**Background**

Producers of rubber sheet and foil want to know the thickness of the web while it runs, across its full width and without touching it. They need a traversing thickness gauge: a powered linear unit that carries a pair of opposed optical sensors over and under the web. The sensors' evaluation unit stands in the customer's cabinet. The maker is a small builder of machined equipment.

**Goals**

- Measure webs up to 600 mm wide and 8 mm thick, whose pass line wanders 2 mm up or down.
- Traverse at 100 mm/s or more, round the clock.
- Renew its own calibration at intervals, without an operator.
- Withdraw all moving parts from the web, so that a new web can be threaded.
- Allow the guides to be greased without dismantling.

**Constraints**

- The web's middle plane lies 345 mm above the machine bed.
- The bed offers 1,300 mm along the traverse and 400 mm along the web for everything that is fixed to it. Moving parts may overhang the bed.
- Total mass is at most 140 kg.
- Supply is 24 V DC (20 to 30 V), about 160 W in continuous running.
- Protection is IP54, at 10 to 50 °C.
- The unit stands inside the line's guard. The line's safety relay, which serves emergency stop and guard door, must be able to remove the drive's torque, and a failed contact must bar the restart.
- Volume is 60 a year. This is a premium product: a steady reading matters more than cost.
- Moulds and casting patterns don't pay at this volume. Assembly is by fitters with a workshop hoist.

## Design

**What spoils a thickness reading**

Thickness is the gap between two heads less both distance readings, so any change in that gap is an error. I first consider two fixed beams, over and under the web, each with its own carriage. If each rail is 10 µm out of straight, the reading can be 20 µm out, and the beams still enclose the web during threading. If one C-shaped frame carries both heads, a rail error moves them together and mostly cancels. A C can also withdraw. Its price is a deep throat and free room behind the web.

I measure x along the traverse from the frame's rear face at mid stroke, and z from the bed. The beam stands at x = 948 and travels from -380 to +370, so it sweeps 568 to 1,318. I put the web at 690 to 1,290 and calibration standards beside it, at 602 and 644. Fully forward, the throat's end reaches 507, which is 68 short of the standards' holders. Fully back, the sensor boxes end at about 649, which is 41 clear of the web.

**The frame**

The frame is 855 x 450 x 110, with arms and spine 137 deep and a throat 176 high. Its volume is 28.4 dm³. In solid steel that is 28.4 x 7.85 = 223 kg, which breaks the mass limit alone. A welded box would be lighter, but its weld stresses relax over time. Solid aluminium would weigh 77 kg, but rolled plate has locked-in stress that moves the arms once the throat is cut out. I choose black granite from a stone works, at 28.4 x 2.93 = 83 kg. It has no such stress, doesn't rust, and its seats can be lapped. The upper arm's root sees 147 N m over a section modulus of 344 cm³, or 0.43 MPa. Even tripled at the throat's corner, that is small against roughly 10 MPa.

Stone doesn't remove thermal drift. Its arms' middles are 313 apart and open by 313 x 6 = 1.9 µm/K. The aluminium clamps and heads reach 104 toward the web from each arm and close the gap by 2 x 104 x 23 = 4.8 µm/K. The net drift is about 3 µm/K, so the gauge has to return to its standards. The rear ceramic standard has a step 2 thick in the web's plane and gives the offset. The front one is 8 thick and gives the span.

Threads in stone are bonded stainless inserts. An M8 at 12 N m pulls about 7.5 kN; over a bond of π x 20 x 40 mm that is 3 MPa.

**Heads**

Triangulating lasers struggle with clear foil and bring heat to the frame. I buy passive chromatic-confocal lens tubes fed by fibre. They measure from 45.5 to 57.5, and I set their noses 105 apart. An 8 mm web that wanders 2 mm comes as near as 52.5 - 4 - 2 = 46.5 and goes as far as 50.5, both in range.

Each head sits in a slit aluminium clamp on a stainless bracket, dowelled to the arm's tip. A shim brings the two beams together along x, and two push screws do so along y, by up to 1 each way. Foam rings close the box round each barrel without loading it.

**Moving 100 kg from a narrow bed**

The frame, boxes and carriage come to about 100 kg. The frame's centre of mass lies at x = 394, so I put the carriage at 396. Only the boxes, about 9 kg, pull forward. The most heavily loaded runner block carries 245 N of weight plus 9 x 9.81 x 0.545 / (2 x 0.144) = 167 N. A stop at 3.4 m/s², with the mass 0.312 above the screw, adds up to 100 x 3.4 x 0.312 / 0.288 = 368 N. That makes 780 N against a rating of 11.4 kN. Four size 15 blocks on rails 96 apart are ample.

What sizes the drive is the stop after a limit switch. The frame holds ½ x 100 x 0.117² = 0.7 J; with the rotating parts I estimate 1.6 J. Over 2 mm that takes 800 N. A gearbox output of 3.2 N m peak on a 20-tooth belt pulley would give only 3.2 / 0.0159 = 201 N, and the frame alone needs 0.7 / 0.002 = 350 N. On a screw of 20 lead it gives 2π x 3.2 x 0.86 / 0.02 = 865 N. I take the 20 x 20 ball screw. At 350 rpm it moves 117 mm/s, and at the rated 2.4 N m it pushes 648 N.

The motor sits behind an 8:1 planetary gearbox. It turns at 2,800 rpm and needs about 0.32 N m of its 0.42. Its winding reaches that speed on 20 V, the lowest supply. The gearbox is rated at 6 N m. The axis is level, so there is no brake.

Gearbox, motor, shield and electronics are 303 long. In line with a module of 1,125 they make 1,428 before any coupling, which is too long. Electronics in the cabinet would save length, but then motor, Hall and encoder leads would have to cross the plant. I fold the drive back beside the module with a 15 wide toothed belt, on centres 125 apart. The fixed length becomes 1,163. The energy chain's lower run lies in the same strip, ahead of the drive.

Past each end of the stroke, a switch trips after 2.5 to 5.5 and the frame stops in 2 more, so by 7.5 if the estimated 1.6 J holds, plus 0.12 for each millisecond that switch and drive take to react. The polyurethane buffers begin at 8 at the rear and 9 at the front. The overrun is therefore to be measured before release; if it reaches the buffers, the switches must move inward.

**Keeping rubber dust out of the module**

The body is an extrusion of about 2,420 mm² and 1,027 long, or 6.7 kg. Sixty a year are about 400 kg, a small press run. Rail seats, end faces and pockets for the end blocks are milled in one set-up. The cover and the ducts are extruded too. The other aluminium pieces are milled, turned or laser-cut, so extrusion dies are the only special tooling.

A fixed middle cover leaves a 20 wide gap on each side. Two rubber lips close each gap, and the carriage's 12 wide ribs part them. The ribs carry the table, the adapter and then the frame.

The screw is fixed at the drive end in two 7202 bearings. Its other end floats, because between 20 and 50 °C the body outgrows it by about 1,027 x 11.5 x 30 = 0.35 mm.

**Fibres, stop circuit and service**

The upper fibre runs along the frame's top and down the spine, and the lower one along the lower arm's side. Both end on couplers in a junction box behind the spine. Slit rubber bungs close on both fibres where they leave the sensor boxes, and slit grommets where they enter the junction box. Separate fibres run through the chain, so the ones that flex can be changed alone.

The safety relay first calls for a halt, then drops two channels. Each holds a relay in the gate drivers' supply. Their break contacts form the reset loop, so a welded contact bars the restart.

A plugged hole in each side of the body lets a grease gun reach five nipples, at traverse positions -4, -29 and -123.

Assembly starts with the near rail against its shoulder. The carriage lines up the far rail as it is pushed along, and the ball screw centres each end block before that block is tightened. Drive and belt follow. The frame, with its adapter already underneath, is hoisted on to two dowels and bolted from above. The heads' fibres are plugged in, and the beams are set by their light while the boxes are open. The fibres' bungs are then pressed into the sensor boxes from inside, and these are closed with sealant in their seams. Junction box and belt housing get sealant too. The chain's fibres, ducts and pedestal come last.

**Check against the brief**

- Web 600 wide: met; 659 lies between the holders' edge and the beam's far end.
- 8 thick, wandering 2: met; a wander of 3 would use up the heads' range.
- Pass line at 345: met; the throat's middle lies at 120 + 450 / 2 = 345.
- 100 mm/s: met by the sums, at 2,800 / 8 x 20 / 60 = 117 from 20 V up. A 24 V winding would fall to 117 x 20 / 24 = 97 on 20 V, so the motor has a 20 V one, and its electronics carry about a fifth more current; to be tested at 20 V.
- Round the clock: to be tested. The screw's rated life at full thrust is (11.1 / 0.648)³, about 5,000 million turns or 100,000 km, against at most 3,700 km a year. Bearings, gearbox, belt, lips and chain are still open.
- Own calibration: provided. Accuracy and the interval between visits are to be tested.
- Withdrawal: met, by 41.
- Greasing: met; all five nipples are reached through the body's two plugged holes.
- Bed: met, at 1,163 x 311 of 1,300 x 400, which leaves 89 beside the drive for cable plugs.
- Mass: met, at an estimated 120 kg of the 140 allowed.
- Supply: 24 x 6.6 = 158 W against about 160, with short peaks of 8.8 A; that is too close to call met until the current is measured. On 20 V the drive draws the same power as 7.9 A, with peaks of 10.6 A.
- IP54: missed as a whole. The drive, heads and switches are built to it. Plain seams and open fibre holes would let dust and spray into the sensor and junction boxes and the belt housing, so they have sealant and the boxes have bungs; a dust and spray test is still to be done. The ducts have plain seams, and the module has only its lips. Module and ducts have no cheap seal. They hold no live parts, but spray can rust the module's rails and screw, so I ask the buyer whether IP54 must cover them too. If it must, their sealing has still to be worked out.
- 10 to 50 °C: the long plastic duct lids have 2.5 of room to grow and need 0.952 x 0.07 x 30 = 2.0. The temperatures of motor and electronics at 50 °C are still to be worked out, and then tested.
- Safe stop: provided, to be tested.
- Cost at 60 a year: not costed.

One hazard stays open: the moving frame passes the pedestal within 15 and has no guard of its own. It relies on the line's guard, and I ask the buyer whether that keeps hands out of this gap whenever the frame can move.

The model that follows has no such sealing on the module and ducts. The buyer's answers on them and on the guard hold up its release.

design.py (build123d, millimetres) builds the pieces and their assembly, and ends with product, the parts list, where each made piece names the folder of its shop programs. Its other words: bodies: what moves as one, the first standing still; joins: how the copies of a body hold; joints: a tree, each at 0 in the pose drawn; couples: gears, screws, belts and cables; cables: drawn only; order: each copy with the way it comes from, and how far; show: about six seconds of the product at work; stands: false if it is held, hung or bolted down; mounted: what a wall, door or bench holds; slings: cloth or cord fast to two bodies; bends: pressed aside as the other moves; yearly: how many are made in a year; spec: the ratings, loads, sizes and flows of such a product; drives: what moves each axis; tools: tool points with their payload; unit: two parts of one bought reducer or screw. Part 1 of 4:

FILE: design.py
"""Traversing C-frame thickness gauge: a granite C-frame with two opposed confocal heads on a ball-screw module.

In the sizes, x runs along the module toward the open end of the C, y with the web, and z up; the frame's rear face is x = 0, the bed z = 0.
BED turns the whole a quarter turn, so that in the product the web runs along +x and the traverse toward -y.
"""

import functools
import math

from build123d import *


UP, DOWN, FRONT, REAR, FAR, NEAR = (0, 0, 1), (0, 0, -1), (1, 0, 0), (-1, 0, 0), (0, 1, 0), (0, -1, 0)
SIDES = (-1, 1)
LOW = (Align.CENTER, Align.CENTER, Align.MIN)
HIGH = (Align.CENTER, Align.CENTER, Align.MAX)
FROM_X = (Align.MIN, Align.CENTER, Align.MIN)

# Metric screws: ISO 261 pitches, ISO 273 clearance holes, ISO 4762 heads
PITCH = {2.5: 0.45, 3: 0.5, 4: 0.7, 5: 0.8, 6: 1, 8: 1.25}
TAP_DRILL = {2.5: 2.05, 3: 2.5, 4: 3.3, 5: 4.2, 6: 5, 8: 6.8}
CLEARANCE = {2.5: 2.9, 3: 3.4, 4: 4.5, 5: 5.5, 6: 6.6, 8: 9}
COUNTERBORE = {2.5: 5.2, 3: 6.5, 4: 8, 5: 9.5, 6: 11, 8: 14}
CAP_HEAD = {2.5: 4.5, 3: 5.5, 4: 7, 5: 8.5, 6: 10, 8: 13}
HEX_KEY = {2.5: 2, 3: 2.5, 4: 3, 5: 4, 6: 5, 8: 6}
LEAD_IN = 0.5  # chamfer on seats, spigots and dowel holes
DOWEL = 6
DOWEL_TIGHT, DOWEL_FREE = DOWEL - 0.02, DOWEL + 0.03  # reamed for a press and for a slip fit
SPIGOT_PLAY = 0.04
DOWEL_IN = 10  # a dowel's length in each of two pieces

# Traverse
STROKE = (-380, 370)
LEAD = 20
GEAR_RATIO = 8
DRIVE_RPM, DRIVE_TORQUE, DRIVE_PEAK = 350, 2.4, 3.2
EFFICIENCY = 0.86  # ball screw and belt

# Module body
MODULE_X, MODULE_L, MODULE_W, MODULE_H = -122, 1027, 152, 67
MODULE_END = MODULE_X + MODULE_L
MODULE_MID = MODULE_X + MODULE_L / 2
BODY_H, BODY_WALL, BODY_FLOOR = 66.5, 6, 5
BODY_MOUTH, BODY_EAVE = 56, 52  # half the opening at the top, and the underside of its rims
SIDE_GROOVES, SIDE_GROOVE_DEEP = ((8.5, 12), (60, 63)), 3.5  # the upper one takes a limit switch's lead; the lower one is spare, for toe clamps
GROOVE_ENTRIES, ENTRY_R = ((14, 7), (9, 5)), 2.2  # length and height of each groove's wider rear end
CHANNEL, SHOULDER_Z, BED_Z = 32, 17, 15.5  # screw channel, rail shoulder and floor beside the rails
CORNER_SCREWS = [(side * 65, z) for side in SIDES for z in (8, 59)]
PILOT_W, PILOT_Z, PILOT_L, PILOT_R = 72, 4.5, 5, 6.5  # each end block's tongue, and its pocket in the channel
PILOT_PLAY = 0.15  # sideways; within it the ball screw centres the block
GREASE_X, GREASE_Z, GREASE_PLUG, GREASE_PLUG_L, GREASE_COLLAR = 320, 46, 8, 5.5, (12, 2)
SCREW_Z = 33

# Size 15 profile rails and runner blocks
RAIL_L, RAIL_W, RAIL_H, RAIL_WAIST, RAIL_PITCH, RAIL_HOLES, RAIL_SINK = 1020, 15, 15, 11, 60, 17, 5.3
RAIL_Y, RAIL_Z, RAIL_PLAY = 48, 14, 0.5  # the near rail lies against its shoulder; the far one has play, and is lined up by the carriage
RAIL_XS = [RAIL_PITCH * (k - RAIL_HOLES // 2) for k in range(RAIL_HOLES)]
BED_XS = [3 * RAIL_PITCH * (k - 2.5) for k in range(6)]  # M6 from the machine bed
BED_DOWEL_XS = [side * 6.5 * RAIL_PITCH for side in SIDES]
RUNNER_L, RUNNER_STEEL, RUNNER_W, RUNNER_H, RUNNER_GAP, RUNNER_HOLES, RUNNER_DEEP = 61.4, 39.4, 34, 28, 4.3, 26, 5
RUNNER_X, RUNNER_PORT = 72, 25  # the grease port lies on top of an end cap

# Cover and sealing lips
COVER_W, COVER_T, COVER_LEG, COVER_LEG_Z = 72, 2.5, 6, 58.5
COVER_SCREWS, COVER_BOSS = [(side * 18.5, 61) for side in SIDES], 8
LIP_Z, LIP_REACH, LIP_TOP, LIP_DROOP = 62.5, 9.9, 4.1, 20
LIP_SLOT = [(0, -0.9), (1.5, -0.9), (1.5, -1.6), (3.4, -1.6), (3.4, 1.6), (1.5, 1.6), (1.5, 0.9), (0, 0.9)]  # T-slot: depth, height

# End blocks
BLOCK_T, NOTCH_DEEP, NOTCH_R = 46, 8, 8.5
BLOCK_LIFT = 0.2  # the blocks hang on the body, clear of the bed
BOSS_T, BOSS_W = 6, 72
BLOCK_SPARE = [(side * 20.5, 5.5) for side in SIDES]
CAP_D, CAP_T, CAP_CIRCLE = 54, 8, 21
SCREW_WAY = 24
COVER_SCREW_SEAT = 26
BUFFERS, BUFFER_D, BUFFER_L = [(side * 44, 48) for side in SIDES], 20, 25  # full speed and peak force press them in by 6, of the 10 that the nut leaves

# Ball screw 20 x 20 and its bearings
BALL_D, JOURNAL = 20, 15
FIXED_SEAT, FLOAT_SEAT = 6, 27  # from each block's inner face to the screw's shoulder
FIXED_BEARING, FLOAT_BEARING = (15, 35, 11), (15, 32, 9)
BALL_X = MODULE_X - FIXED_SEAT
BALL_L = MODULE_L + FIXED_SEAT + FLOAT_SEAT
JOURNAL_L, JOURNAL_THREAD, NECK_D, BALL_END_D = 32, 12, 13.8, 12  # the thread runs 2 under the bearings, so that the lock nut clamps them
NUT_D, NUT_L, NUT_FLANGE, NUT_FLANGE_T, NUT_FLATS, NUT_CIRCLE = 39, 47, 62, 10, 46, 50
NUT_SCREWS = [(NUT_CIRCLE / 2 * math.cos(math.radians(a)), NUT_CIRCLE / 2 * math.sin(math.radians(a))) for a in (30, 150, 210, 330)]
RETAINER_BORE, RETAINER_PILOT, RETAINER_PILOT_L, RETAINER_GAP = 28, 32, 3, 0.8  # the gap outlasts two bearings that are each 0.25 narrow
RETAINER_SPIGOT_L = BLOCK_T - FIXED_SEAT - 2 * FIXED_BEARING[2] - CAP_T

CARRIAGE_X, CARRIAGE_L, CARRIAGE_W = 396, 210, 134
DECK_Z, WING_TOP, DECK_TOP, DECK_W = RAIL_Z + RUNNER_H, 50, 55.5, 109
KEEL_L, KEEL_W, KEEL_Z, DATUM_H, TUNNEL_W, TUNNEL_Z = 60, 58, 10, 3, 34, 46
RIB_Y, RIB_W, RIB_L, RIB_NOSE = 46, 12, 204, 14
TONGUE_L, TONGUE_H = 180, 8  # the ribs go on into slots under the table
RUNNERS = [(end * RUNNER_X, side * RAIL_Y) for end in SIDES for side in SIDES]
RUNNER_SCREWS = [(x + a * RUNNER_HOLES / 2, y + b * RUNNER_HOLES / 2) for x, y in RUNNERS for a in SIDES for b in SIDES]
RUNNER_SCREW_SEAT = DECK_Z + 4
RUNNER_PORTS = [(x - math.copysign(RUNNER_PORT, x), y) for x, y in RUNNERS]
NUT_PORT = (-RUNNER_X, -24.5)  # where the nut's grease way goes down through the keel
NIPPLE, NIPPLE_L, NIPPLE_HEAD, GREASE_WAY = 4, 4.5, (6, 2), 3.3
NIPPLES = [(x, math.copysign(1, y)) for x, y in (*RUNNER_PORTS, NUT_PORT)]  # x and side
SEAL, SEAL_SEAT = (3, 1.5), (6.2, 1.15)
GLIDE, GLIDE_XS, GLIDE_SINK, GLIDE_SCREWS = (55, 16, 3), (-36, 36), 1.8, (-8, 8)  # 0.3 under the cover's screw ports
TABLE_Z, TABLE_L, TABLE_T = 68, 220, 20
TABLE_SCREWS = [(x, side * RIB_Y) for x in (-80, -25, 25, 80) for side in SIDES]
TABLE_DOWELS = [(-55, -RIB_Y), (55, RIB_Y)]
TABLE_SIDE_XS, TABLE_SIDE_Z = (-62, -14, 14, 62), 10.5
ADAPTER_Z, ADAPTER_T, PAD_L, PAD_W, PAD_T = TABLE_Z + TABLE_T, 28, 200, 100, 4
ADAPTER_SCREWS = [(x, side * 66) for x in (-92, -34, 34, 92) for side in SIDES]
FRAME_SCREWS = [(x, side * 28) for x in (-75, 0, 75) for side in SIDES]
FRAME_DOWELS = [(side * 40, 0) for side in SIDES]
M6_SINK, M8_SINK = 6.5, 10

# C-frame
FRAME_L, FRAME_H, FRAME_T, ARM, FRAME_CHAMFER = 855, 450, 110, 137, 4
FRAME_Z = ADAPTER_Z + ADAPTER_T + PAD_T
FRAME_TOP = FRAME_Z + FRAME_H
ARM_ZS = (ARM / 2, FRAME_H - ARM / 2)
GROUP_X, GROUP_SMALL, GROUP_LARGE = 704.5, (28, 41), 27  # spare holes for a second measuring point
CLIP_HOLES = [(x, z) for x in (ARM, 350) for z in ARM_ZS] + [(ARM / 2 - 2, z) for z in (ARM + 2, FRAME_H - ARM - 2)] + [(563, 20), (583, 20)]
SPARE_DEEP = 15
INSERTS = {4: (8, 16), 6: (15, 30), 8: (20, 40)}  # thread: hole, length; screws take 1, 5 and 12 N m, which puts 3 MPa on the epoxy
DOWEL_BUSH = (12, 16)
GLUE_LINE, INSERT_SINK, INSERT_THREAD = 0.1, 0.2, 3  # the thread's depth is in diameters
WEB_Z = FRAME_Z + FRAME_H / 2

# Sensor boxes: x from the arm's tip, z from the arm's middle toward the web
BOX_L, BOX_W, BOX_R, BOX_CHAMFER = 172, 150, 4.5, 3.5
BOX_TAPER = (17, 6)
PLATE_T, PLATE_LIP, PLATE_SKIN = 15, 4, 6
BOX_INSIDE = ARM / 2 - PLATE_T
PLATE_POCKET = (32, 150, 116)  # from x, to x, width
SKIN_T, SKIN_H, SEAM_Y = 1.5, ARM - 2 * PLATE_LIP - 0.6, 39
BACK_T, FRONT_T, FRONT_W = 20, 12, 112
BACK_SCREWS = [(a * 30, b * 44) for a in SIDES for b in SIDES]
PLATE_SCREWS = [(7.5, side * 40) for side in SIDES] + [(BOX_L - 6.5, side * 28) for side in SIDES]
PLATE_SINK, BACK_SINK = 4.2, 12
SIDE_SCREW, FRONT_SCREW = (27, 58.5), (47, 42.5)
BEAM_X, HEAD_D, HEAD_L, HEAD_GAP, LENS_D, LENS_HOLE = 93, 50, 100, 105, 42, 58
HEAD_RANGE, HEAD_COLLAR, HEAD_SOCKET = (45.5, 57.5), (56, 3), 5  # both heads see 5 above and below the web's plane, and all faces of the standards
GASKET_T, GASKET_SQUEEZE, GASKET_RECESS = 8, 1.5, 2
NOSE_Z = (FRAME_H - ARM - HEAD_GAP) / 2
FIBRE_D, FIBRE_Y, FIBRE_X, FIBRE_HOLE = 3, 62, BEAM_X - 3, 10  # bend-insensitive, to a radius of 15; every hole passes a plug, and the slit grommets and bungs go in afterwards
BUNG_L, BUNG_RIM = 5, (14, 2)  # the roof's bung ends within the skin, under the duct
FC_NUT, FC_L, FIBRE_BEND = 9.6, 40, 16  # an FC plug with its boot stands 40 beyond its socket

# Head mounts
BRACKET = (30, 72, 64)
BRACKET_SCREWS, BRACKET_SINK = [(a * 15, b * 18) for a in SIDES for b in SIDES], 17
BRACKET_DOWELS = [(side * 24, 0) for side in SIDES]
SHIM_T, CLAMP_FLANGE_T, CLAMP_TOP, CLAMP_T, CLAMP_R, CLAMP_LUG, CLAMP_SLIT = 0.5, 12, 40, 22, 32, (44, 22), 3
CLAMP_X, CLAMP_SHIFT, CLAMP_SLOT = BRACKET[0] + SHIM_T, 1, DOWEL + 0.06
PULL_SCREWS = [(side * 29, z) for side in SIDES for z in (-24, 12)]
PULL_HOLE, PUSH_X, PUSH_L = 5 + 2 * CLAMP_SHIFT, CLAMP_X + CLAMP_FLANGE_T / 2, 10
PINCH_X, PINCH_Z, KEEPER_X = BEAM_X + 37.5, CLAMP_TOP - (CLAMP_T + HEAD_COLLAR[1]) / 2, BEAM_X - 32.5

# Ducts, hood and junction box
DUCT, DUCT_WALL = 22, 1.5
ARM_DUCT = (BOX_W - FRAME_T) / 2 - BOX_TAPER[1]  # as high as the back plate that closes it
HOOD_TENON, HOOD_EDGE = (5, 17, 15), 1
HOOD_X, HOOD_L, HOOD_TOE, HOOD_SCREWS = 955, 23, 2, [(5.5, side * 5) for side in SIDES]
JUNCTION_D, JUNCTION_Y, JUNCTION_Z, JUNCTION_R = 50, (-43, 134), (175, 260), 5  # the far end
JUNCTION_FLOOR, JUNCTION_WALL, JUNCTION_END, LID_T = 6, 3, 9, 2
BAY_X, BAY_Y = 24, 82  # the couplers' bay reaches forward beside the frame
GROMMET_X, GROMMET_HOLE, GROMMET_D, GROMMET_RIM = -14.5, 12, 16, 2
JUNCTION_MID = (sum(JUNCTION_Y) / 2, sum(JUNCTION_Z) / 2)
JUNCTION_SCREWS = [(a * 24, JUNCTION_MID[1] + b * 26) for a in SIDES for b in SIDES]
JUNCTION_LID_SCREWS = [(y, JUNCTION_MID[1] + b * 34) for y in (JUNCTION_Y[0] + 5, JUNCTION_Y[1] - 5) for b in SIDES]
TOP_TRAY, TOP_TRAY_SCREWS = (40, 905), (100, 340, 580, 800)
SPINE_TRAY, SPINE_TRAY_SCREWS = (JUNCTION_Z[1] + 3, FRAME_TOP - 40), (310, 480)
ARM_TRAY, ARM_TRAY_SCREWS = (2, FRAME_L - 2), (ARM, 350, 780)
LID_ROOM = 2.5  # the long lids grow into this when warm, the top one over the hood's tenon
TOP_LID_L, SPINE_LID_L, ARM_LID_L = HOOD_X - LID_ROOM, FRAME_TOP - JUNCTION_Z[1] - GROMMET_RIM - 0.5, FRAME_L - LID_ROOM
PRY_NOTCH = 6

# Energy chain on the far side
CHAIN_Y, CHAIN_W, CHAIN_H, CHAIN_R, CHAIN_WALL, CHAIN_LINKS = 105, 26, 22, 100, 3, 36
CHAIN_FIXED, CHAIN_MOVING, CHAIN_BOW = 320, 120, 540
CHAIN_FIXINGS, CHAIN_TAIL = (-24, -12), -36
TROUGH, TROUGH_W, TROUGH_H, SHEET_T, TROUGH_NECK = (210, 750), 42, 28, 3, 16
TROUGH_SCREWS = (272, 496, 720)  # M4 into the bed, countersunk under the chain
CHAIN_LOW = SHEET_T + CHAIN_H / 2
CHAIN_HIGH = CHAIN_LOW + 2 * CHAIN_R
CARRIER_W, CARRIER_T, CARRIER_LEG, CARRIER_SCREWS = 30, 8, (10, 26), [(CHAIN_Y + side * 8, 185) for side in SIDES]
FIBRE_LANES = [CHAIN_Y + side * 7 for side in SIDES]
COUPLERS, COUPLER_D, COUPLER_ENDS = [(y, 18) for y in FIBRE_LANES], 8, (-11, 8)

# Limit switches
LUG_L, LUG_T, LUG_REACH, LUG_Z, LUG_TOP = 40, 1.5, 11, 67.5, 86
OVERRUN = 5.5  # a switch trips up to 3 before its middle, and the frame stops in 2: past the stroke, short of the buffers
SWITCH_XS = (CARRIAGE_X + STROKE[0] - LUG_L / 2 - OVERRUN, CARRIAGE_X + STROKE[1] + LUG_L / 2 + OVERRUN)
SWITCH, SWITCH_TOP, SWITCH_SCREWS, SWITCH_SCREW_Z = (18, 10, 28), 66, (-5.5, 5.5), 44

# Belt stage behind the rear end block
BELT_PITCH, BELT_W, BELT_TEETH, PULLEY_TEETH = 5, 15, 70, 20
WASHER_D, WASHER_T = 19, 3
DRIVE_Y = (BELT_TEETH - PULLEY_TEETH) * BELT_PITCH / 2
PULLEY_OD, PULLEY_FLANGE, PULLEY_L, PULLEY_FLANGE_T = 30.69, 36, 20, 1.5
BELT_CASE_X, BELT_CASE_D, BELT_CASE_FLOOR, BELT_CASE_R, BELT_CASE_WALL = MODULE_X - BLOCK_T, 34, 6, 21.5, 2.5
BELT_CASE_ENDS = (-20, DRIVE_Y + 12.5)
BELT_CASE_SCREWS, BELT_COVER_SCREWS, TENSION = (-33, 33, 64), (48, 80), 1
PULLEY_X = BELT_CASE_X - BELT_CASE_FLOOR - 1

# Servo drive: gearbox, motor and electronics in one line, with flange sealant between them
DRIVE_W, DRIVE_CORNER, TIE = 64, 3, 24
TIES = [(a * TIE, b * TIE) for a in SIDES for b in SIDES]
GEARBOX_D, GEARBOX_L, GEARBOX_FLANGE, GEARBOX_PILOT, GEARBOX_CIRCLE, OUTPUT_D = 60, 55, 8, 40, 52, 14
GEARBOX_SCREWS = [(GEARBOX_CIRCLE / 2 * a, GEARBOX_CIRCLE / 2 * b) for a, b in ((1, 0), (0, 1), (-1, 0), (0, -1))]
MOTOR_X, MOTOR_L, MOTOR_WALL, SPIGOT_L = BELT_CASE_X + GEARBOX_L, 40, 10, 2
STATOR_D, STATOR_L, STATOR_BORE, STATOR_Z, STATOR_RIM, WINDING = 50, 14, 35, 16, 1.6, 4
ROTOR_D, ROTOR_BORE, ROTOR_L = 33.8, 26, 18
MOTOR_BEARING, WAVE_H, SHAFT_SHOULDER, SUN_BORE, SUN_SEAT, MAGNET_BORE = (10, 22, 6), 1.2, 13, 8, 14, 6
SHIELD_T, LEAD_WAY, ENCODER_SCREWS = 10, (20, 8), [(side * 18, 0) for side in SIDES]
SHIELD_X = MOTOR_X + MOTOR_L
ENCODER_D, ENCODER_L = 30, 10
CASE_X, CASE_L, CASE_H, CASE_ENDS, CASE_WALL, CASE_FLOOR, CASE_R = SHIELD_X + SHIELD_T, 198, 61, (12, 8), 5, 4, 8.5
CASE_TOP = CASE_H - DRIVE_W / 2
CASE_GASKET, CASE_GASKET_W, CASE_SQUEEZE, CASE_LID_T = 2, 3, 0.6, 4
CASE_LID_SCREWS = [(x, side * y) for x, y in ((4.5, 17), (CASE_L - 4.5, 27)) for side in SIDES]
LEDGE_L, BOARD_Z, PILLAR, PILLAR_D = 10.5, -21, (53, -6), 7  # the ledges end short of the board's solder joints
BOARD, BOARD_R, BOARD_HOLES = (174, 52, 1.6), 8, [(a * 81.5, b * 19) for a in SIDES for b in SIDES] + [PILLAR]
PLUG_H = 8
LAMP, PIPE_D, PIPE_L = (3.4, 7), 3, 50.5
BOARD_X = (CASE_ENDS[0] + CASE_L - CASE_ENDS[1]) / 2
SOCKET_Z, POWER_X, BUS_X, STOP_X, LIMIT_YS = 13, 74, 111, 137, (-9, 9)
M8_PANEL, M12_PANEL = (10, 0.75), (16, 1.5)  # panel threads of the round connectors
BOARD_PORTS = {"phases": (-71, -2.5), "supply": (-47, 19.5), "hall": (-12, -22), "encoder": (1, -22), "bus": (45, -22), "stop": (36, 22), "limit 1": (72, -14), "limit 2": (64, -14)}

# Pedestal, gusset, shelf and holders
PEDESTAL_X, PEDESTAL_Y, PEDESTAL_W = 547, -126, 44
FOOT_L, FOOT_T, UPRIGHT_T, UPRIGHT_H = 168, 20, 22, 294
WEB_T, WEB_TOE, WEB_TOP = 22, (127, 30), 235
PEDESTAL_R = 3.2  # where the foot meets upright and rib
FOOT_SCREWS, FOOT_DOWELS = (-105, -11), (-150, -50)  # from the bed
GUSSET_T, GUSSET_Z, GUSSET_KNEE = 30, 233, 291
GUSSET_SCREWS, GUSSET_DOWELS = (245, 273), ((-14, 249), (14, 285))
SHELF_Z, SHELF_T, SHELF_L, SHELF_Y, SHELF_R = 303, 15, 112, (-141, -70), 3
SHELF_SCREWS = (-129, -85)
SHELF_DOWELS, SHELF_DOWEL_IN = ((7, -117), (23, -97)), 8
POST_D, POST_H, POST_X, POST_YS = 14, 20, 13, (-133.5, -80)
HOLDER_XS, HOLDER_W, HOLDER_T, HOLDER_TIP = (596, 638), 41.8, 15, 12
HOLDER_Z = SHELF_Z + SHELF_T + POST_H
HOLDER_POCKET, HOLDER_FLOOR, HOLDER_SINK, WINDOW = -28, 5, 6, (6, 9)
STANDARD, CHEEK = (38, 10, 8), (5.5, 1.5)
STEP_W, STEP_T = 8, 2  # the rear standard is thin in the web's plane and gives the offset there; the front one then gives the span
TOE_CLAMP, TOE_CLAMP_AT, TOE_REACH, TOE_T, TOE_SINK = (13, 17, 6), (-12, -10), 2.5, 3, 3.2
HEEL_Y, HEEL_L = -6.5, 10


# Features that many pieces share


def facing(normal, points):
    """Places whose z axis points out of a face: holes and screws go in against it."""
    return [Plane(origin=point, z_dir=normal).location for point in points]


def mirrored(half):
    """A whole section from its right half, which runs from the middle back to the middle."""
    return half + [(-y, z) for y, z in reversed(half) if y]


@functools.cache
def turned(*profile):
    """A solid of revolution about z from (radius, z) points."""
    with BuildPart() as body:
        with BuildSketch(Plane.XZ):
            Polygon(*profile, align=None)
        revolve(axis=Axis.Z)
    return body.part


def hole(places, *steps, lead_in=0):
    """A stepped hole from (diameter, depth) pairs, widest first."""
    profile, top = [(0, 0)], 0
    for d, depth in steps:
        profile += [(d / 2 + lead_in, 0), (d / 2, -lead_in)] if lead_in and not top else [(d / 2, -top)]
        profile.append((d / 2, -depth))
        top = depth
    with Locations(*places):
        add(turned(*profile, (0, -top)), mode=Mode.SUBTRACT)


def tapped(places, d, depth):
    """A blind thread, drilled two and a half pitches deeper."""
    hole(places, (d, depth), (TAP_DRILL[d], round(depth + 2.5 * PITCH[d], 1)))


def dowelled(places, d, depth):
    """A blind reamed hole, drilled 1 deeper."""
    hole(places, (d, depth), (DOWEL - 0.2, depth + 1), lead_in=LEAD_IN)


def counterbored(places, d, sink, depth):
    hole(places, (COUNTERBORE[d], sink), (CLEARANCE[d], depth))


def bent_angle(legs, t, r):
    """Section of a sheet bent once: the outer corner is the origin, and the legs run along +x and +y."""
    with BuildSketch() as section:
        Polygon((0, 0), (legs[0], 0), (legs[0], t), (t, t), (t, legs[1]), (0, legs[1]), align=None)
        fillet(section.vertices().sort_by_distance((0, 0, 0))[0], r + t)
        fillet(section.vertices().sort_by_distance((t, t, 0))[0], r)
    return section.sketch


# The linear module


def body_section(stock=0):
    """Outline of the module's extrusion; stock stays on the underside, the rail seats and their shoulders."""
    side, seat = MODULE_W / 2, RAIL_Y - RAIL_W / 2
    half = [(0, -stock), (side, -stock)]
    for low, high in SIDE_GROOVES:
        half += [(side, low), (side - SIDE_GROOVE_DEEP, low), (side - SIDE_GROOVE_DEEP, high), (side, high)]
    half += [(side, BODY_H), (BODY_MOUTH, BODY_H), *[(BODY_MOUTH + u, LIP_Z - v) for u, v in LIP_SLOT], (BODY_MOUTH, BODY_EAVE)]
    half += [(side - BODY_WALL, BODY_EAVE), (side - BODY_WALL, BED_Z), (BODY_MOUTH + 2, BED_Z), (BODY_MOUTH + 2, RAIL_Z - 1), (BODY_MOUTH - 1, RAIL_Z - 1)]
    half += [(BODY_MOUTH - 1, RAIL_Z + stock), (seat + stock, RAIL_Z + stock), (seat + stock, SHOULDER_Z), (CHANNEL + 3, SHOULDER_Z), (CHANNEL, BODY_FLOOR), (0, BODY_FLOOR)]
    return mirrored(half)


def make_module_body():
    """Extrusion with the screw's channel and four screw ports. Rail seats, end faces and pilot pockets are cut in one set-up, on the faced underside, whose middle is the origin."""
    with BuildPart() as body:
        with BuildSketch(Plane.YZ):
            Polygon(*body_section(), align=None)
            with Locations(*CORNER_SCREWS):
                Circle(TAP_DRILL[8] / 2, mode=Mode.SUBTRACT)
        extrude(amount=MODULE_L / 2, both=True)
        with Locations((0, RAIL_Y - RAIL_W / 2, RAIL_Z)):
            Box(MODULE_L, 2 * RAIL_PLAY, SHOULDER_Z - RAIL_Z, align=LOW, mode=Mode.SUBTRACT)
        with BuildSketch(Plane.XY.offset(PILOT_Z)):
            with Locations(*[(end * MODULE_L / 2, 0) for end in SIDES]):
                RectangleRounded(2 * (PILOT_L + PILOT_R), PILOT_W, PILOT_R)
        extrude(amount=SHOULDER_Z - PILOT_Z, mode=Mode.SUBTRACT)
        with BuildSketch(*[Plane.XZ.offset(side * (MODULE_W - SIDE_GROOVE_DEEP) / 2) for side in SIDES]):
            for groove, (length, height) in zip(SIDE_GROOVES, GROOVE_ENTRIES):
                with Locations((-MODULE_L / 2, sum(groove) / 2)):
                    RectangleRounded(2 * length, height, ENTRY_R)
        extrude(amount=SIDE_GROOVE_DEEP / 2, both=True, mode=Mode.SUBTRACT)
        for end in SIDES:
            hole(facing((end, 0, 0), [(end * MODULE_L / 2, y, z) for y, z in CORNER_SCREWS]), (8, 20))
        tapped(facing(UP, [(x, side * RAIL_Y, RAIL_Z) for x in RAIL_XS for side in SIDES]), 4, 8.5)
        tapped(facing(DOWN, [(x, side * RAIL_Y, 0) for x in BED_XS for side in SIDES]), 6, 9)
        dowelled(facing(DOWN, [(x, -RAIL_Y, 0) for x in BED_DOWEL_XS]), DOWEL_FREE, 8)
        for side in SIDES:  # the grease gun's way to the carriage's nipples, which the traverse brings here one by one
            hole(facing((0, side, 0), [(GREASE_X - MODULE_MID, side * MODULE_W / 2, GREASE_Z)]), (GREASE_PLUG, BODY_WALL))
        hole(facing(FAR, [(x + dx - MODULE_MID, MODULE_W / 2, SWITCH_SCREW_Z) for x in SWITCH_XS for dx in SWITCH_SCREWS]), (3, BODY_WALL))
    return body.part


def cover_section():
    edge, under, (port, port_z) = COVER_W / 2, MODULE_H - COVER_T, COVER_SCREWS[1]
    left, right, foot = port - COVER_BOSS / 2, port + COVER_BOSS / 2, port_z - COVER_BOSS / 2
    half = [(0, under), (left, under), (left, foot + 2), (left + 2, foot), (right - 2, foot), (right, foot + 2), (right, under)]
    half += [(edge - COVER_LEG, under), (edge - COVER_LEG, COVER_LEG_Z), (edge, COVER_LEG_Z), *[(edge - u, LIP_Z + v) for u, v in LIP_SLOT], (edge, MODULE_H), (0, MODULE_H)]
    return mirrored(half)


def make_module_cover():
    """Extruded middle cover, stiffened by its two screw ports and the legs that carry the inner lips."""
    with BuildPart() as cover:
        with BuildSketch(Plane.YZ):
            Polygon(*cover_section(), align=None)
            with Locations(*COVER_SCREWS):
                Circle(TAP_DRILL[4] / 2, mode=Mode.SUBTRACT)
        extrude(amount=MODULE_L / 2, both=True)
        for end in SIDES:
            hole(facing((end, 0, 0), [(end * MODULE_L / 2, y, z) for y, z in COVER_SCREWS]), (4, 12))
    return cover.part


def end_block(boss):
    """What both end blocks share. x runs outward from the face that meets the body; the tongue puts the bearing on the ball nut's line."""
    face = BLOCK_T + boss
    with BuildPart() as block:
        with Locations((0, 0, BLOCK_LIFT)):
            Box(BLOCK_T, MODULE_W, MODULE_H - BLOCK_LIFT, align=FROM_X)
        with Locations((-PILOT_L, 0, PILOT_Z)):
            Box(PILOT_L, PILOT_W - PILOT_PLAY, RAIL_Z - PILOT_Z, align=FROM_X)
        chamfer(block.faces().sort_by(Axis.X)[0].edges(), LEAD_IN)
        if boss:
            with BuildSketch(Plane.XY.offset(BLOCK_LIFT)):
                Polygon((BLOCK_T, -BOSS_W / 2 - boss), (face, -BOSS_W / 2), (face, BOSS_W / 2), (BLOCK_T, BOSS_W / 2 + boss), align=None)
            extrude(amount=MODULE_H - BLOCK_LIFT)
        with BuildSketch(Plane.YZ.offset(BLOCK_T)):  # open notches for the corner screws' heads
            with Locations(*[(y + math.copysign(NOTCH_R, y), z + math.copysign(NOTCH_R, z - SCREW_Z)) for y, z in CORNER_SCREWS]):
                RectangleRounded(4 * NOTCH_R, 4 * NOTCH_R, NOTCH_R)
        extrude(amount=-NOTCH_DEEP, mode=Mode.SUBTRACT)
        hole(facing(FRONT, [(face, y, z) for y, z in CORNER_SCREWS]), (CLEARANCE[8], face))
        counterbored(facing(FRONT, [(face, y, z) for y, z in COVER_SCREWS]), 4, face - COVER_SCREW_SEAT, face)
        tapped(facing(REAR, [(0, y, z) for y, z in BUFFERS]), 6, 12)
    return block.part


def make_front_end_block():
    face, floor = BLOCK_T + BOSS_T, BLOCK_T + BOSS_T - CAP_T
    with BuildPart() as block:
        add(end_block(BOSS_T))
        hole(facing(FRONT, [(face, 0, SCREW_Z)]), (CAP_D + 0.4, CAP_T))
        hole(facing(FRONT, [(floor, 0, SCREW_Z)]), (FLOAT_BEARING[1], floor - FLOAT_SEAT + 2), (SCREW_WAY, floor), lead_in=LEAD_IN)  # H7; the ring floats
        tapped(facing(FRONT, [(floor, y, SCREW_Z + z) for y, z in cap_screws()]), 2.5, 7)
        tapped(facing(FRONT, [(face, y, z) for y, z in BLOCK_SPARE]), 6, 12)
    return block.part


def make_rear_end_block():
    floor = BLOCK_T - CAP_T - RETAINER_GAP
    with BuildPart() as block:
        add(end_block(0))
        hole(facing(FRONT, [(BLOCK_T, 0, SCREW_Z)]), (CAP_D + 0.4, BLOCK_T - floor))
        hole(facing(FRONT, [(floor, 0, SCREW_Z)]), (FIXED_BEARING[1], floor - FIXED_SEAT), (SCREW_WAY, floor), lead_in=LEAD_IN)  # H7 for the 7202 pair
        tapped(facing(FRONT, [(floor, y, SCREW_Z + z) for y, z in cap_screws()]), 3, 9)
        tapped(facing(FRONT, [(BLOCK_T, -y, SCREW_Z) for y in BELT_CASE_SCREWS]), 5, 12)
    return block.part


def cap_screws():
    return [(CAP_CIRCLE * a, CAP_CIRCLE * b) for a, b in ((1, 0), (0, 1), (-1, 0), (0, -1))]


def cap_profile():
    r, spigot = CAP_D / 2, (FLOAT_BEARING[1] - SPIGOT_PLAY) / 2
    return [(0, -SPIGOT_L), (spigot - LEAD_IN, -SPIGOT_L), (spigot, LEAD_IN - SPIGOT_L), (spigot, 0), (r, 0), (r, CAP_T - LEAD_IN), (r - LEAD_IN, CAP_T), (0, CAP_T)]


def make_bearing_cap():
    """Closes the floating bearing's bore, flush with the front end block."""
    with BuildPart() as cap:
        add(turned(*cap_profile()))
        counterbored(facing(UP, [(x, y, CAP_T) for x, y in cap_screws()]), 2.5, 4, CAP_T)
    return cap.part


def retainer_profile():
    r, spigot, pilot, top = CAP_D / 2, (FIXED_BEARING[1] - SPIGOT_PLAY) / 2, (RETAINER_PILOT - SPIGOT_PLAY) / 2, CAP_T + RETAINER_PILOT_L
    return [(RETAINER_BORE / 2, -RETAINER_SPIGOT_L), (spigot - LEAD_IN, -RETAINER_SPIGOT_L), (spigot, LEAD_IN - RETAINER_SPIGOT_L), (spigot, 0), (r, 0), (r, CAP_T - 0.2),
            (pilot, CAP_T - 0.2), (pilot, top - LEAD_IN), (pilot - LEAD_IN, top), (RETAINER_BORE / 2, top)]


def make_bearing_retainer():
    """Clamps the fixed bearings' outer rings, and centres the belt housing"""
    with BuildPart() as retainer:
        add(turned(*retainer_profile()))
        counterbored(facing(UP, [(x, y, CAP_T) for x, y in cap_screws()]), 3, 4, CAP_T)
    return retainer.part


def make_carriage():
    """Rides on four runner blocks and holds the ball nut; two ribs rise through the lips. Its origin lies on the bed"""
    rear, datum, top = -CARRIAGE_L / 2, RAIL_Y - RUNNER_W / 2, TABLE_Z + TONGUE_H
    with BuildPart() as carriage:
        with BuildSketch(Plane.YZ):  # both rows of runner blocks lie against a datum edge
            Polygon((-datum, DECK_Z - DATUM_H), (datum, DECK_Z - DATUM_H), (datum, DECK_Z), (CARRIAGE_W / 2, DECK_Z), (CARRIAGE_W / 2, WING_TOP), (DECK_W / 2, WING_TOP),
                    (DECK_W / 2, DECK_TOP), (-DECK_W / 2, DECK_TOP), (-DECK_W / 2, WING_TOP), (-CARRIAGE_W / 2, WING_TOP), (-CARRIAGE_W / 2, DECK_Z), (-datum, DECK_Z), align=None)
        extrude(amount=CARRIAGE_L / 2, both=True)
        with Locations((rear, 0, KEEL_Z)):
            Box(KEEL_L, KEEL_W, DECK_Z - KEEL_Z, align=FROM_X)
        with BuildSketch(Plane.XY.offset(TUNNEL_Z)):  # room for the screw
            with Locations((rear + KEEL_L, 0)):
                RectangleRounded(CARRIAGE_L, TUNNEL_W, 6.5, align=(Align.MIN, Align.CENTER))
        extrude(amount=DECK_Z - DATUM_H - TUNNEL_Z, mode=Mode.SUBTRACT)
        with BuildSketch(Plane.XY.offset(DECK_TOP)) as ribs:  # pointed like boats, to part the lips
            with Locations(*[(0, side * RIB_Y) for side in SIDES]):
                Polygon(*mirrored([(0, -RIB_L / 2), (RIB_W / 2, RIB_NOSE - RIB_L / 2), (RIB_W / 2, RIB_L / 2 - RIB_NOSE), (0, RIB_L / 2)]), align=None, rotation=90)
            fillet(ribs.vertices(), 2)
        extrude(amount=TABLE_Z - 0.5 - DECK_TOP)
        with BuildSketch(Plane.XY.offset(DECK_TOP)):
            with Locations(*[(0, side * RIB_Y) for side in SIDES]):
                SlotOverall(TONGUE_L, RIB_W)
        extrude(amount=top - DECK_TOP)
        with BuildSketch(Plane.XY.offset(DECK_TOP)):
            with Locations(*[(x, 0) for x in GLIDE_XS]):
                SlotOverall(GLIDE[0] + 1, GLIDE[1] + 1, rotation=90)
        extrude(amount=-GLIDE_SINK, mode=Mode.SUBTRACT)
        hole(facing(UP, [(x, y, DECK_TOP - GLIDE_SINK) for x in GLIDE_XS for y in GLIDE_SCREWS]), (3, DECK_TOP - GLIDE_SINK - TUNNEL_Z))
        hole(facing(REAR, [(rear, 0, SCREW_Z)]), (NUT_D + 0.02, NUT_L - NUT_FLANGE_T + 2), (SCREW_WAY, KEEL_L), lead_in=LEAD_IN)  # H7 for the 20 x 20 nut
        tapped(facing(REAR, [(rear, y, SCREW_Z + z) for y, z in NUT_SCREWS]), 5, 12)
        counterbored(facing(UP, [(x, y, DECK_TOP) for x, y in RUNNER_SCREWS]), 4, DECK_TOP - RUNNER_SCREW_SEAT, DECK_TOP - DECK_Z)
        tapped(facing(UP, [(x, y, top) for x, y in TABLE_SCREWS]), 6, 12)
        dowelled(facing(UP, [(x, y, top) for x, y in TABLE_DOWELS]), DOWEL_FREE, 10)
        for (x, side), (_, y) in zip(NIPPLES, (*RUNNER_PORTS, NUT_PORT)):  # a grease way from each nipple
            hole(facing((0, side, 0), [(x, side * CARRIAGE_W / 2, GREASE_Z)]), (NIPPLE, NIPPLE_L + 1.5), (GREASE_WAY, CARRIAGE_W / 2 - abs(y) + 3.5))
        hole(facing(DOWN, [(x, y, DECK_Z) for x, y in RUNNER_PORTS]), SEAL_SEAT, (2.5, GREASE_Z - DECK_Z))
        hole(facing(UP, [(*NUT_PORT, DECK_TOP)]), (NIPPLE, NIPPLE_L + 1), (GREASE_WAY, DECK_TOP - SCREW_Z + 2))  # plugged at the top
        hole(facing(REAR, [(rear, NUT_PORT[1], SCREW_Z)]), SEAL_SEAT, (GREASE_WAY, NUT_PORT[0] - rear + 2))
    return carriage.part


def make_cover_glide():
    """The long cover sags and is fitted with its bow downward; it rides on these, clear of carriage and nut"""
    with BuildPart() as glide:
        with BuildSketch():
            SlotOverall(GLIDE[0], GLIDE[1], rotation=90)
        extrude(amount=GLIDE[2])
        hole(facing(UP, [(0, y, GLIDE[2]) for y in GLIDE_SCREWS]), (CLEARANCE[3], GLIDE[2]))
    return glide.part


def make_table():
    with BuildPart() as table:
        Box(TABLE_L, MODULE_W, TABLE_T, align=LOW)
        with BuildSketch():
            with Locations(*[(0, side * RIB_Y) for side in SIDES]):
                SlotOverall(TONGUE_L + 1, RIB_W + 1)
        extrude(amount=TONGUE_H, mode=Mode.SUBTRACT)
        counterbored(facing(UP, [(x, y, TABLE_T) for x, y in TABLE_SCREWS]), 6, M6_SINK, TABLE_T)
        tapped(facing(UP, [(x, y, TABLE_T) for x, y in ADAPTER_SCREWS]), 6, 15)
        hole(facing(UP, [(x, y, TABLE_T) for x, y in TABLE_DOWELS]), (DOWEL_TIGHT, TABLE_T), lead_in=LEAD_IN)
        for side in SIDES:
            tapped(facing((0, side, 0), [(x, side * MODULE_W / 2, TABLE_SIDE_Z) for x in TABLE_SIDE_XS]), 4, 8)
    return table.part


def make_adapter():
    """Screwed under the frame, which stands on its raised pad, and then down to the table."""
    top = ADAPTER_T + PAD_T
    with BuildPart() as adapter:
        Box(TABLE_L, MODULE_W, ADAPTER_T, align=LOW)
        Box(PAD_L, PAD_W, top, align=LOW)
        counterbored(facing(UP, [(x, y, ADAPTER_T) for x, y in ADAPTER_SCREWS]), 6, M6_SINK, ADAPTER_T)
        counterbored(facing(DOWN, [(x, y, 0) for x, y in FRAME_SCREWS]), 8, M8_SINK, top)
        dowelled(facing(DOWN, [(x, y, 0) for x, y in TABLE_DOWELS]), DOWEL_FREE, 12)
        dowelled(facing(UP, [(x, y, top) for x, y in FRAME_DOWELS]), DOWEL_TIGHT, 12)
    return adapter.part


def make_switch_lug():
    """Steel flag on the table's far side that damps the limit switches"""
    with BuildPart() as lug:
        extrude(Plane.YZ * bent_angle((LUG_REACH, LUG_TOP - LUG_Z), LUG_T, LUG_T), amount=LUG_L / 2, both=True)
        hole(facing(FAR, [(x, LUG_T, TABLE_Z + TABLE_SIDE_Z - LUG_Z) for x in TABLE_SIDE_XS[1:3]]), (CLEARANCE[4], LUG_T))
    return lug.part


# The servo drive and its belt stage


def belt_case_outline(r):
    with BuildSketch() as outline:
        SlotCenterPoint((sum(BELT_CASE_ENDS) / 2, 0), (BELT_CASE_ENDS[1], 0), 2 * r)
    return outline.sketch


def make_belt_housing():
    """Carries the drive beside the module. x runs from the ball screw to the drive; the open side is -z."""
    with BuildPart() as housing:
        extrude(belt_case_outline(BELT_CASE_R), amount=-BELT_CASE_D)
        with BuildSketch() as flange:  # for the gearbox
            add(belt_case_outline(BELT_CASE_R))
            with Locations((DRIVE_Y, 0)):
                RectangleRounded(DRIVE_W / 2, DRIVE_W, 8)
            fillet([v for v in flange.vertices() if abs(abs(v.Y) - BELT_CASE_R) < 1 and abs(abs(v.X - DRIVE_Y) - DRIVE_W / 4) < 0.1], 2.2)
        extrude(amount=-BELT_CASE_FLOOR)
        extrude(Plane.XY.offset(-BELT_CASE_FLOOR) * belt_case_outline(BELT_CASE_R - BELT_CASE_WALL), amount=-BELT_CASE_D, mode=Mode.SUBTRACT)
        with Locations(*[(x, 0, 0) for x in BELT_COVER_SCREWS]):  # pillars for the cover, inside the belt's loop
            Cylinder(5, BELT_CASE_D, align=HIGH)
        with BuildSketch():  # the pilot slides in this slot to tension the belt
            with Locations((DRIVE_Y, 0)):
                SlotCenterToCenter(2 * TENSION, GEARBOX_PILOT + 0.1)
        extrude(amount=-3.3, mode=Mode.SUBTRACT)
        with BuildSketch():
            with Locations(*[(DRIVE_Y + x, y) for x, y in GEARBOX_SCREWS]):
                SlotCenterToCenter(2 * TENSION, CLEARANCE[5])
            with Locations((DRIVE_Y, 0)):
                Circle(11)
        extrude(amount=-BELT_CASE_FLOOR, mode=Mode.SUBTRACT)
        hole([Location()], (RETAINER_PILOT, BELT_CASE_FLOOR), lead_in=LEAD_IN)
        hole(facing(UP, [(x, 0, 0) for x in BELT_CASE_SCREWS]), (CLEARANCE[5], BELT_CASE_FLOOR))
        tapped(facing(DOWN, [(x, 0, -BELT_CASE_D) for x in BELT_COVER_SCREWS]), 4, 10)
    return housing.part


def make_pulley_washer():
    """Thick enough to bridge a pulley's bore and press the pulley on its shoulder."""
    with BuildPart() as washer:
        Cylinder(WASHER_D / 2, WASHER_T, align=LOW)
        hole([Pos(0, 0, WASHER_T)], (CLEARANCE[5], WASHER_T))
    return washer.part


def make_belt_cover():
    with BuildPart() as cover:
        extrude(belt_case_outline(BELT_CASE_R), amount=LID_T)
        hole(facing(UP, [(x, 0, LID_T) for x in BELT_COVER_SCREWS]), (CLEARANCE[4], LID_T))
    return cover.part


def drive_outline():
    with BuildSketch() as outline:
        RectangleRounded(DRIVE_W, DRIVE_W, DRIVE_CORNER)
        with Locations(*TIES):
            Circle(CLEARANCE[4] / 2, mode=Mode.SUBTRACT)
    return outline.sketch


def spigot(d, length):
    """A pilot with its lead-in, standing on z = 0."""
    r = (d - SPIGOT_PLAY) / 2
    return turned((0, 0), (r, 0), (r, length - LEAD_IN), (r - LEAD_IN, length), (0, length))


def make_motor_housing():
    """The stator is bonded against a shoulder, and the front bearing sits in the end wall."""
    with BuildPart() as housing:
        extrude(drive_outline(), amount=MOTOR_L)
        with Locations(*facing(DOWN, [(0, 0, 0)])):
            add(spigot(GEARBOX_PILOT, SPIGOT_L))
        hole([Pos(0, 0, MOTOR_L)], (STATOR_D + 0.05, MOTOR_L - STATOR_Z), (STATOR_D - 2, MOTOR_L - MOTOR_WALL), lead_in=LEAD_IN)
        hole([Pos(0, 0, MOTOR_WALL)], (MOTOR_BEARING[1], MOTOR_BEARING[2]), (18, MOTOR_WALL + SPIGOT_L), lead_in=LEAD_IN)  # H7 for a 6900
    return housing.part


def make_motor_shield():
    """Holds the rear bearing on its wave washer, and carries the encoder."""
    with BuildPart() as shield:
        extrude(drive_outline(), amount=SHIELD_T)
        with Locations(*facing(DOWN, [(0, 0, 0)])):
            add(spigot(STATOR_D + 0.05, SPIGOT_L))
        with Locations((0, 0, SHIELD_T)):  # the electronics case needs only a loose pilot
            add(spigot(STATOR_D - 0.46, SPIGOT_L))
        through = SHIELD_T + 2 * SPIGOT_L
        hole(facing(DOWN, [(0, 0, -SPIGOT_L)]), (MOTOR_BEARING[1], MOTOR_BEARING[2] + WAVE_H), (12, through), lead_in=LEAD_IN)
        hole(facing(DOWN, [(0, LEAD_WAY[0], -SPIGOT_L)]), (LEAD_WAY[1], through))
        tapped(facing(UP, [(x, y, SHIELD_T + SPIGOT_L) for x, y in ENCODER_SCREWS]), 3, 8)
    return shield.part


def rotor_shaft_profile():
    """From the sun gear's seat to the encoder magnet's; z = 0 is the motor housing's front face."""
    front, rear, width = MOTOR_WALL, MOTOR_L - SPIGOT_L, MOTOR_BEARING[2]
    seat, end, c = STATOR_Z + (STATOR_L - ROTOR_L) / 2, MOTOR_L + SHIELD_T + SPIGOT_L + 5, 0.3
    sun, journal, shoulder, rotor, magnet = SUN_BORE / 2 + 0.015, MOTOR_BEARING[0] / 2 + 0.005, SHAFT_SHOULDER / 2, ROTOR_BORE / 2 - 0.015, MAGNET_BORE / 2 - 0.015
    return [(0, -SUN_SEAT), (sun - c, -SUN_SEAT), (sun, c - SUN_SEAT), (sun, front - width), (journal - c, front - width), (journal, front - width + c), (journal, front), (shoulder, front),
            (shoulder, seat - 2), (rotor + 1.5, seat - 2), (rotor + 1.5, seat), (rotor, seat), (rotor, seat + ROTOR_L - LEAD_IN), (rotor - LEAD_IN, seat + ROTOR_L), (shoulder, seat + ROTOR_L),
            (shoulder, rear), (journal, rear), (journal, rear + width - c), (journal - c, rear + width), (magnet, rear + width), (magnet, end - c), (magnet - c, end), (0, end)]


def make_rotor_shaft():
    with BuildPart() as shaft:
        with BuildSketch(Plane.XZ):
            Polygon(*rotor_shaft_profile(), align=None)
        revolve(axis=Axis.Z)
    return shaft.part


def case_pocket(wider=0):
    with BuildSketch() as pocket:
        with Locations((BOARD_X, 0)):
            RectangleRounded(CASE_L - sum(CASE_ENDS) + 2 * wider, DRIVE_W - 2 * CASE_WALL + 2 * wider, CASE_R + wider)
    return pocket.sketch


def make_electronics_case():
    """Open at the top; the board lies on a ledge at each end and on a pillar beside its relays. The origin is the motor's axis in the front face."""
    with BuildPart() as case:
        with Locations((0, 0, -DRIVE_W / 2)):
            Box(CASE_L, DRIVE_W, CASE_H, align=FROM_X)
        extrude(Plane.XY.offset(BOARD_Z) * case_pocket(), amount=CASE_H, mode=Mode.SUBTRACT)
        with BuildSketch(Plane.XY.offset(CASE_FLOOR - DRIVE_W / 2)):
            with Locations((BOARD_X, 0)):
                RectangleRounded(CASE_L - sum(CASE_ENDS) - 2 * LEDGE_L, DRIVE_W - 2 * CASE_WALL, CASE_R)
        extrude(amount=CASE_H, mode=Mode.SUBTRACT)
        with Locations((BOARD_X + PILLAR[0], PILLAR[1], BOARD_Z)):
            Cylinder(PILLAR_D / 2, BOARD_Z + DRIVE_W / 2 - CASE_FLOOR, align=HIGH)
        extrude(Plane.XY.offset(CASE_TOP - CASE_GASKET + CASE_SQUEEZE) * case_pocket(CASE_GASKET_W), amount=CASE_GASKET, mode=Mode.SUBTRACT)  # the lid seats on the land round this rebate
        hole(facing(REAR, [(0, 0, 0)]), (STATOR_D, CASE_ENDS[0] + 4), lead_in=LEAD_IN)
        tapped(facing(REAR, [(0, y, z) for y, z in TIES]), 4, 8)
        tapped(facing(UP, [(x, y, CASE_TOP) for x, y in CASE_LID_SCREWS]), 3, 7)
        tapped(facing(UP, [(BOARD_X + x, y, BOARD_Z) for x, y in BOARD_HOLES]), 3, 6)
        hole(facing(FAR, [(POWER_X, DRIVE_W / 2, SOCKET_Z)]), (M12_PANEL[0], CASE_WALL))
        hole(facing(FAR, [(x, DRIVE_W / 2, SOCKET_Z) for x in (BUS_X, STOP_X)]), (M8_PANEL[0], CASE_WALL))
        hole(facing(FRONT, [(CASE_L, y, SOCKET_Z) for y in LIMIT_YS]), (M8_PANEL[0], CASE_ENDS[1]))
    return case.part

def make_case_lid():
    with BuildPart() as lid:
        Box(CASE_L, DRIVE_W, CASE_LID_T, align=FROM_X)
        fillet(lid.edges().filter_by(Axis.Z), 1.5)
        hole(facing(UP, [(x, y, CASE_LID_T) for x, y in CASE_LID_SCREWS]), (CLEARANCE[3], CASE_LID_T))
        hole([Pos(BOARD_X + LAMP[0], LAMP[1], CASE_LID_T)], (PIPE_D + 0.2, CASE_LID_T))
    return lid.part


def make_case_gasket():
    """Soft closed-cell foam with an adhesive back; it bows the lid by no more than 0.1."""
    with BuildPart() as gasket:
        extrude(case_pocket(CASE_GASKET_W), amount=CASE_GASKET)
        extrude(case_pocket(), amount=CASE_GASKET, mode=Mode.SUBTRACT)
    return gasket.part


def make_drive_board():
    with BuildPart() as board:
        with BuildSketch():
            RectangleRounded(BOARD[0], BOARD[1], BOARD_R)
            with Locations(*BOARD_HOLES):
                Circle(1.6, mode=Mode.SUBTRACT)
        extrude(amount=BOARD[2])
    return board.part


# The C-frame comes from a stone works, with its inserts and bushes bonded in


def insert_places(d):
    """Where the inserts of one thread sit, in the frame's own coordinates."""
    if d == 8:
        return facing(DOWN, [(CARRIAGE_X + x, y, 0) for x, y in FRAME_SCREWS])
    tips = facing(FRONT, [(FRAME_L, y, arm + z) for arm in ARM_ZS for y, z in (BRACKET_SCREWS if d == 6 else BACK_SCREWS)])
    if d == 6:
        return tips
    spine = [(0, 0, z - FRAME_Z) for z in SPINE_TRAY_SCREWS] + [(0, y, z - FRAME_Z) for y, z in JUNCTION_SCREWS]
    return tips + facing(UP, [(x, 0, FRAME_H) for x in TOP_TRAY_SCREWS]) + facing(REAR, spine) + facing(FAR, [(x, FRAME_T / 2, ARM_ZS[0]) for x in ARM_TRAY_SCREWS])


def bush_places():
    under = facing(DOWN, [(CARRIAGE_X + x, y, 0) for x, y in FRAME_DOWELS])
    return under + facing(FRONT, [(FRAME_L, y, arm + z) for arm in ARM_ZS for y, z in BRACKET_DOWELS])


def make_c_frame():
    """Bare black granite. The seat on the adapter is lapped flat, and both arms' tips in one plane square to it."""
    with BuildPart() as frame:
        with BuildSketch(Plane.XZ) as outline:
            Rectangle(FRAME_L, FRAME_H, align=Align.MIN)
            with Locations((ARM, ARM)):
                Rectangle(FRAME_L, FRAME_H - 2 * ARM, align=Align.MIN, mode=Mode.SUBTRACT)
            chamfer(outline.vertices().filter_by_position(Axis.X, 0, ARM), FRAME_CHAMFER)
        extrude(amount=FRAME_T / 2, both=True)
        chamfer(frame.faces().filter_by(Axis.Y).edges(), FRAME_CHAMFER)
        near = -FRAME_T / 2
        hole(facing(NEAR, [(x, near, z) for x, z in CLIP_HOLES]), (5, SPARE_DEEP))
        hole(facing(NEAR, [(GROUP_X + a * GROUP_SMALL[0], near, z + b * GROUP_SMALL[1]) for z in ARM_ZS for a in SIDES for b in SIDES]), (6, SPARE_DEEP))
        hole(facing(NEAR, [(GROUP_X, near, z + b * GROUP_LARGE) for z in ARM_ZS for b in SIDES]), (8.5, SPARE_DEEP))
        for thread, (d, length) in INSERTS.items():
            hole(insert_places(thread), (d, length + INSERT_SINK))
        hole(bush_places(), (DOWEL_BUSH[0], DOWEL_BUSH[1] + INSERT_SINK))
    return frame.part


def bonded_bush(d, length, bore, depth):
    """Stainless, closed and grooved for the epoxy. It stands on its hole's floor, just under the stone's face at z = 0, so that screws clamp the stone itself"""
    with BuildPart() as bush:
        with Locations((0, 0, -INSERT_SINK)):
            Cylinder(d / 2 - GLUE_LINE, length, align=HIGH)
        chamfer(bush.edges().filter_by(GeomType.CIRCLE).sort_by(Axis.Z)[0], LEAD_IN)
        with Locations(*[(0, 0, -length * k / 3 - 1) for k in (1, 2)]):
            add(ring(d - 1, d, 2), mode=Mode.SUBTRACT)
        hole([Pos(0, 0, -INSERT_SINK)], (bore, depth), lead_in=0.3)
    return bush.part


def insert(thread):
    return bonded_bush(*INSERTS[thread], thread, INSERT_THREAD * thread)


def make_dowel_bush():
    """Reamed to place after bonding"""
    return bonded_bush(*DOWEL_BUSH, DOWEL_FREE, DOWEL_BUSH[1] - 2)


def make_insert_m4():
    return insert(4)


def make_insert_m6():
    return insert(6)


def make_insert_m8():
    return insert(8)


# The sensor boxes. All pieces have the origin in the middle of the arm's tip; the upper box is the lower one turned over.


def box_outline(rebate=0):
    """Plan of a box. The rebate takes the side covers and the front plate's face."""
    taper_x, taper_y = BOX_TAPER
    with BuildSketch() as outline:
        Polygon((0, taper_y - BOX_W / 2), (taper_x, -BOX_W / 2), (BOX_L, -BOX_W / 2), (BOX_L, BOX_W / 2), (taper_x, BOX_W / 2), (0, BOX_W / 2 - taper_y), align=None)
        with Locations((-BOX_L, 0)):
            RectangleRounded(2 * BOX_L - rebate, BOX_W - 2 * rebate, BOX_R - rebate, align=(Align.MIN, Align.CENTER), mode=Mode.INTERSECT)
    return outline.sketch


def box_plate(way):
    """A roof or floor of a box, with its chamfered rim; way is 1 on the web's side and -1 on the other."""
    outer, start, end = way * ARM / 2, *PLATE_POCKET[:2]
    with BuildPart() as plate:
        extrude(Plane.XY.offset(outer) * box_outline(), amount=PLATE_LIP, dir=(0, 0, -way))
        chamfer(plate.faces().sort_by(Axis((0, 0, 0), (0, 0, way)))[-1].edges(), BOX_CHAMFER)
        extrude(Plane.XY.offset(way * BOX_INSIDE) * box_outline(SKIN_T), amount=PLATE_T - PLATE_LIP, dir=(0, 0, way))
        with BuildSketch(Plane.XY.offset(way * BOX_INSIDE)):
            with Locations(((start + end) / 2, 0)):
                RectangleRounded(end - start, PLATE_POCKET[2], 10)
        extrude(amount=way * (PLATE_T - PLATE_SKIN), mode=Mode.SUBTRACT)
        counterbored(facing((0, 0, way), [(x, y, outer) for x, y in PLATE_SCREWS]), 4, PLATE_SINK, PLATE_T)
        for side in SIDES:
            tapped(facing((0, side, 0), [(SIDE_SCREW[0], side * (BOX_W / 2 - SKIN_T), way * SIDE_SCREW[1])]), 4, 8)
    return plate.part


def make_lens_plate():
    with BuildPart() as plate:
        add(box_plate(1))
        hole([Pos(BEAM_X, 0, ARM / 2)], (LENS_HOLE, PLATE_T))
    return plate.part


def make_floor_plate():
    return box_plate(-1)


def make_roof_plate():
    """The upper box's roof lets the fibre out under the duct, and carries the hood."""
    with BuildPart() as plate:
        add(box_plate(-1))
        hole(facing(DOWN, [(FIBRE_X, 0, -ARM / 2)]), (FIBRE_HOLE, PLATE_T))  # just clear of the hood's tenon
        hole(facing(DOWN, [(HOOD_X - FRAME_L + x, y, -ARM / 2) for x, y in HOOD_SCREWS]), (CLEARANCE[3], PLATE_T))
    return plate.part


def make_upper_back_plate():
    """Screwed to the arm's tip round the head bracket, which it does not touch."""
    with BuildPart() as plate:
        extrude(box_outline(SKIN_T), amount=BOX_INSIDE, both=True)
        split(bisect_by=Plane.YZ.offset(BACK_T), keep=Keep.BOTTOM)
        with BuildSketch(Plane.YZ):
            RectangleRounded(BRACKET[1] + 4, BRACKET[2] + 4, 6.5)
        extrude(amount=BACK_T, mode=Mode.SUBTRACT)
        counterbored(facing(FRONT, [(BACK_T, y, z) for y, z in BACK_SCREWS]), 4, BACK_SINK, BACK_T)
        for way in SIDES:
            tapped(facing((0, 0, way), [(x, y, way * BOX_INSIDE) for x, y in PLATE_SCREWS[:2]]), 4, 11)
    return plate.part


def make_lower_back_plate():
    """The same with a way for the fibre into the arm's duct."""
    with BuildPart() as plate:
        add(make_upper_back_plate())
        hole(facing(FRONT, [(BACK_T, FIBRE_Y, 0)]), (FIBRE_HOLE, BACK_T))
    return plate.part


def make_front_plate():
    with BuildPart() as plate:
        with Locations((BOX_L - FRONT_T, 0, -BOX_INSIDE)):
            Box(FRONT_T - SKIN_T, FRONT_W, 2 * BOX_INSIDE, align=FROM_X)
        with Locations((BOX_L - SKIN_T, 0, 0)):  # the face between the side covers, which hides the edges of roof and floor
            Box(SKIN_T, 2 * (SEAM_Y - 0.3), SKIN_H, align=(Align.MIN, Align.CENTER, Align.CENTER))
        hole(facing(FRONT, [(BOX_L, a * FRONT_SCREW[0], b * FRONT_SCREW[1]) for a in SIDES for b in SIDES]), (4, FRONT_T))
        for way in SIDES:
            tapped(facing((0, 0, way), [(x, y, way * BOX_INSIDE) for x, y in PLATE_SCREWS[2:]]), 4, 11)
    return plate.part
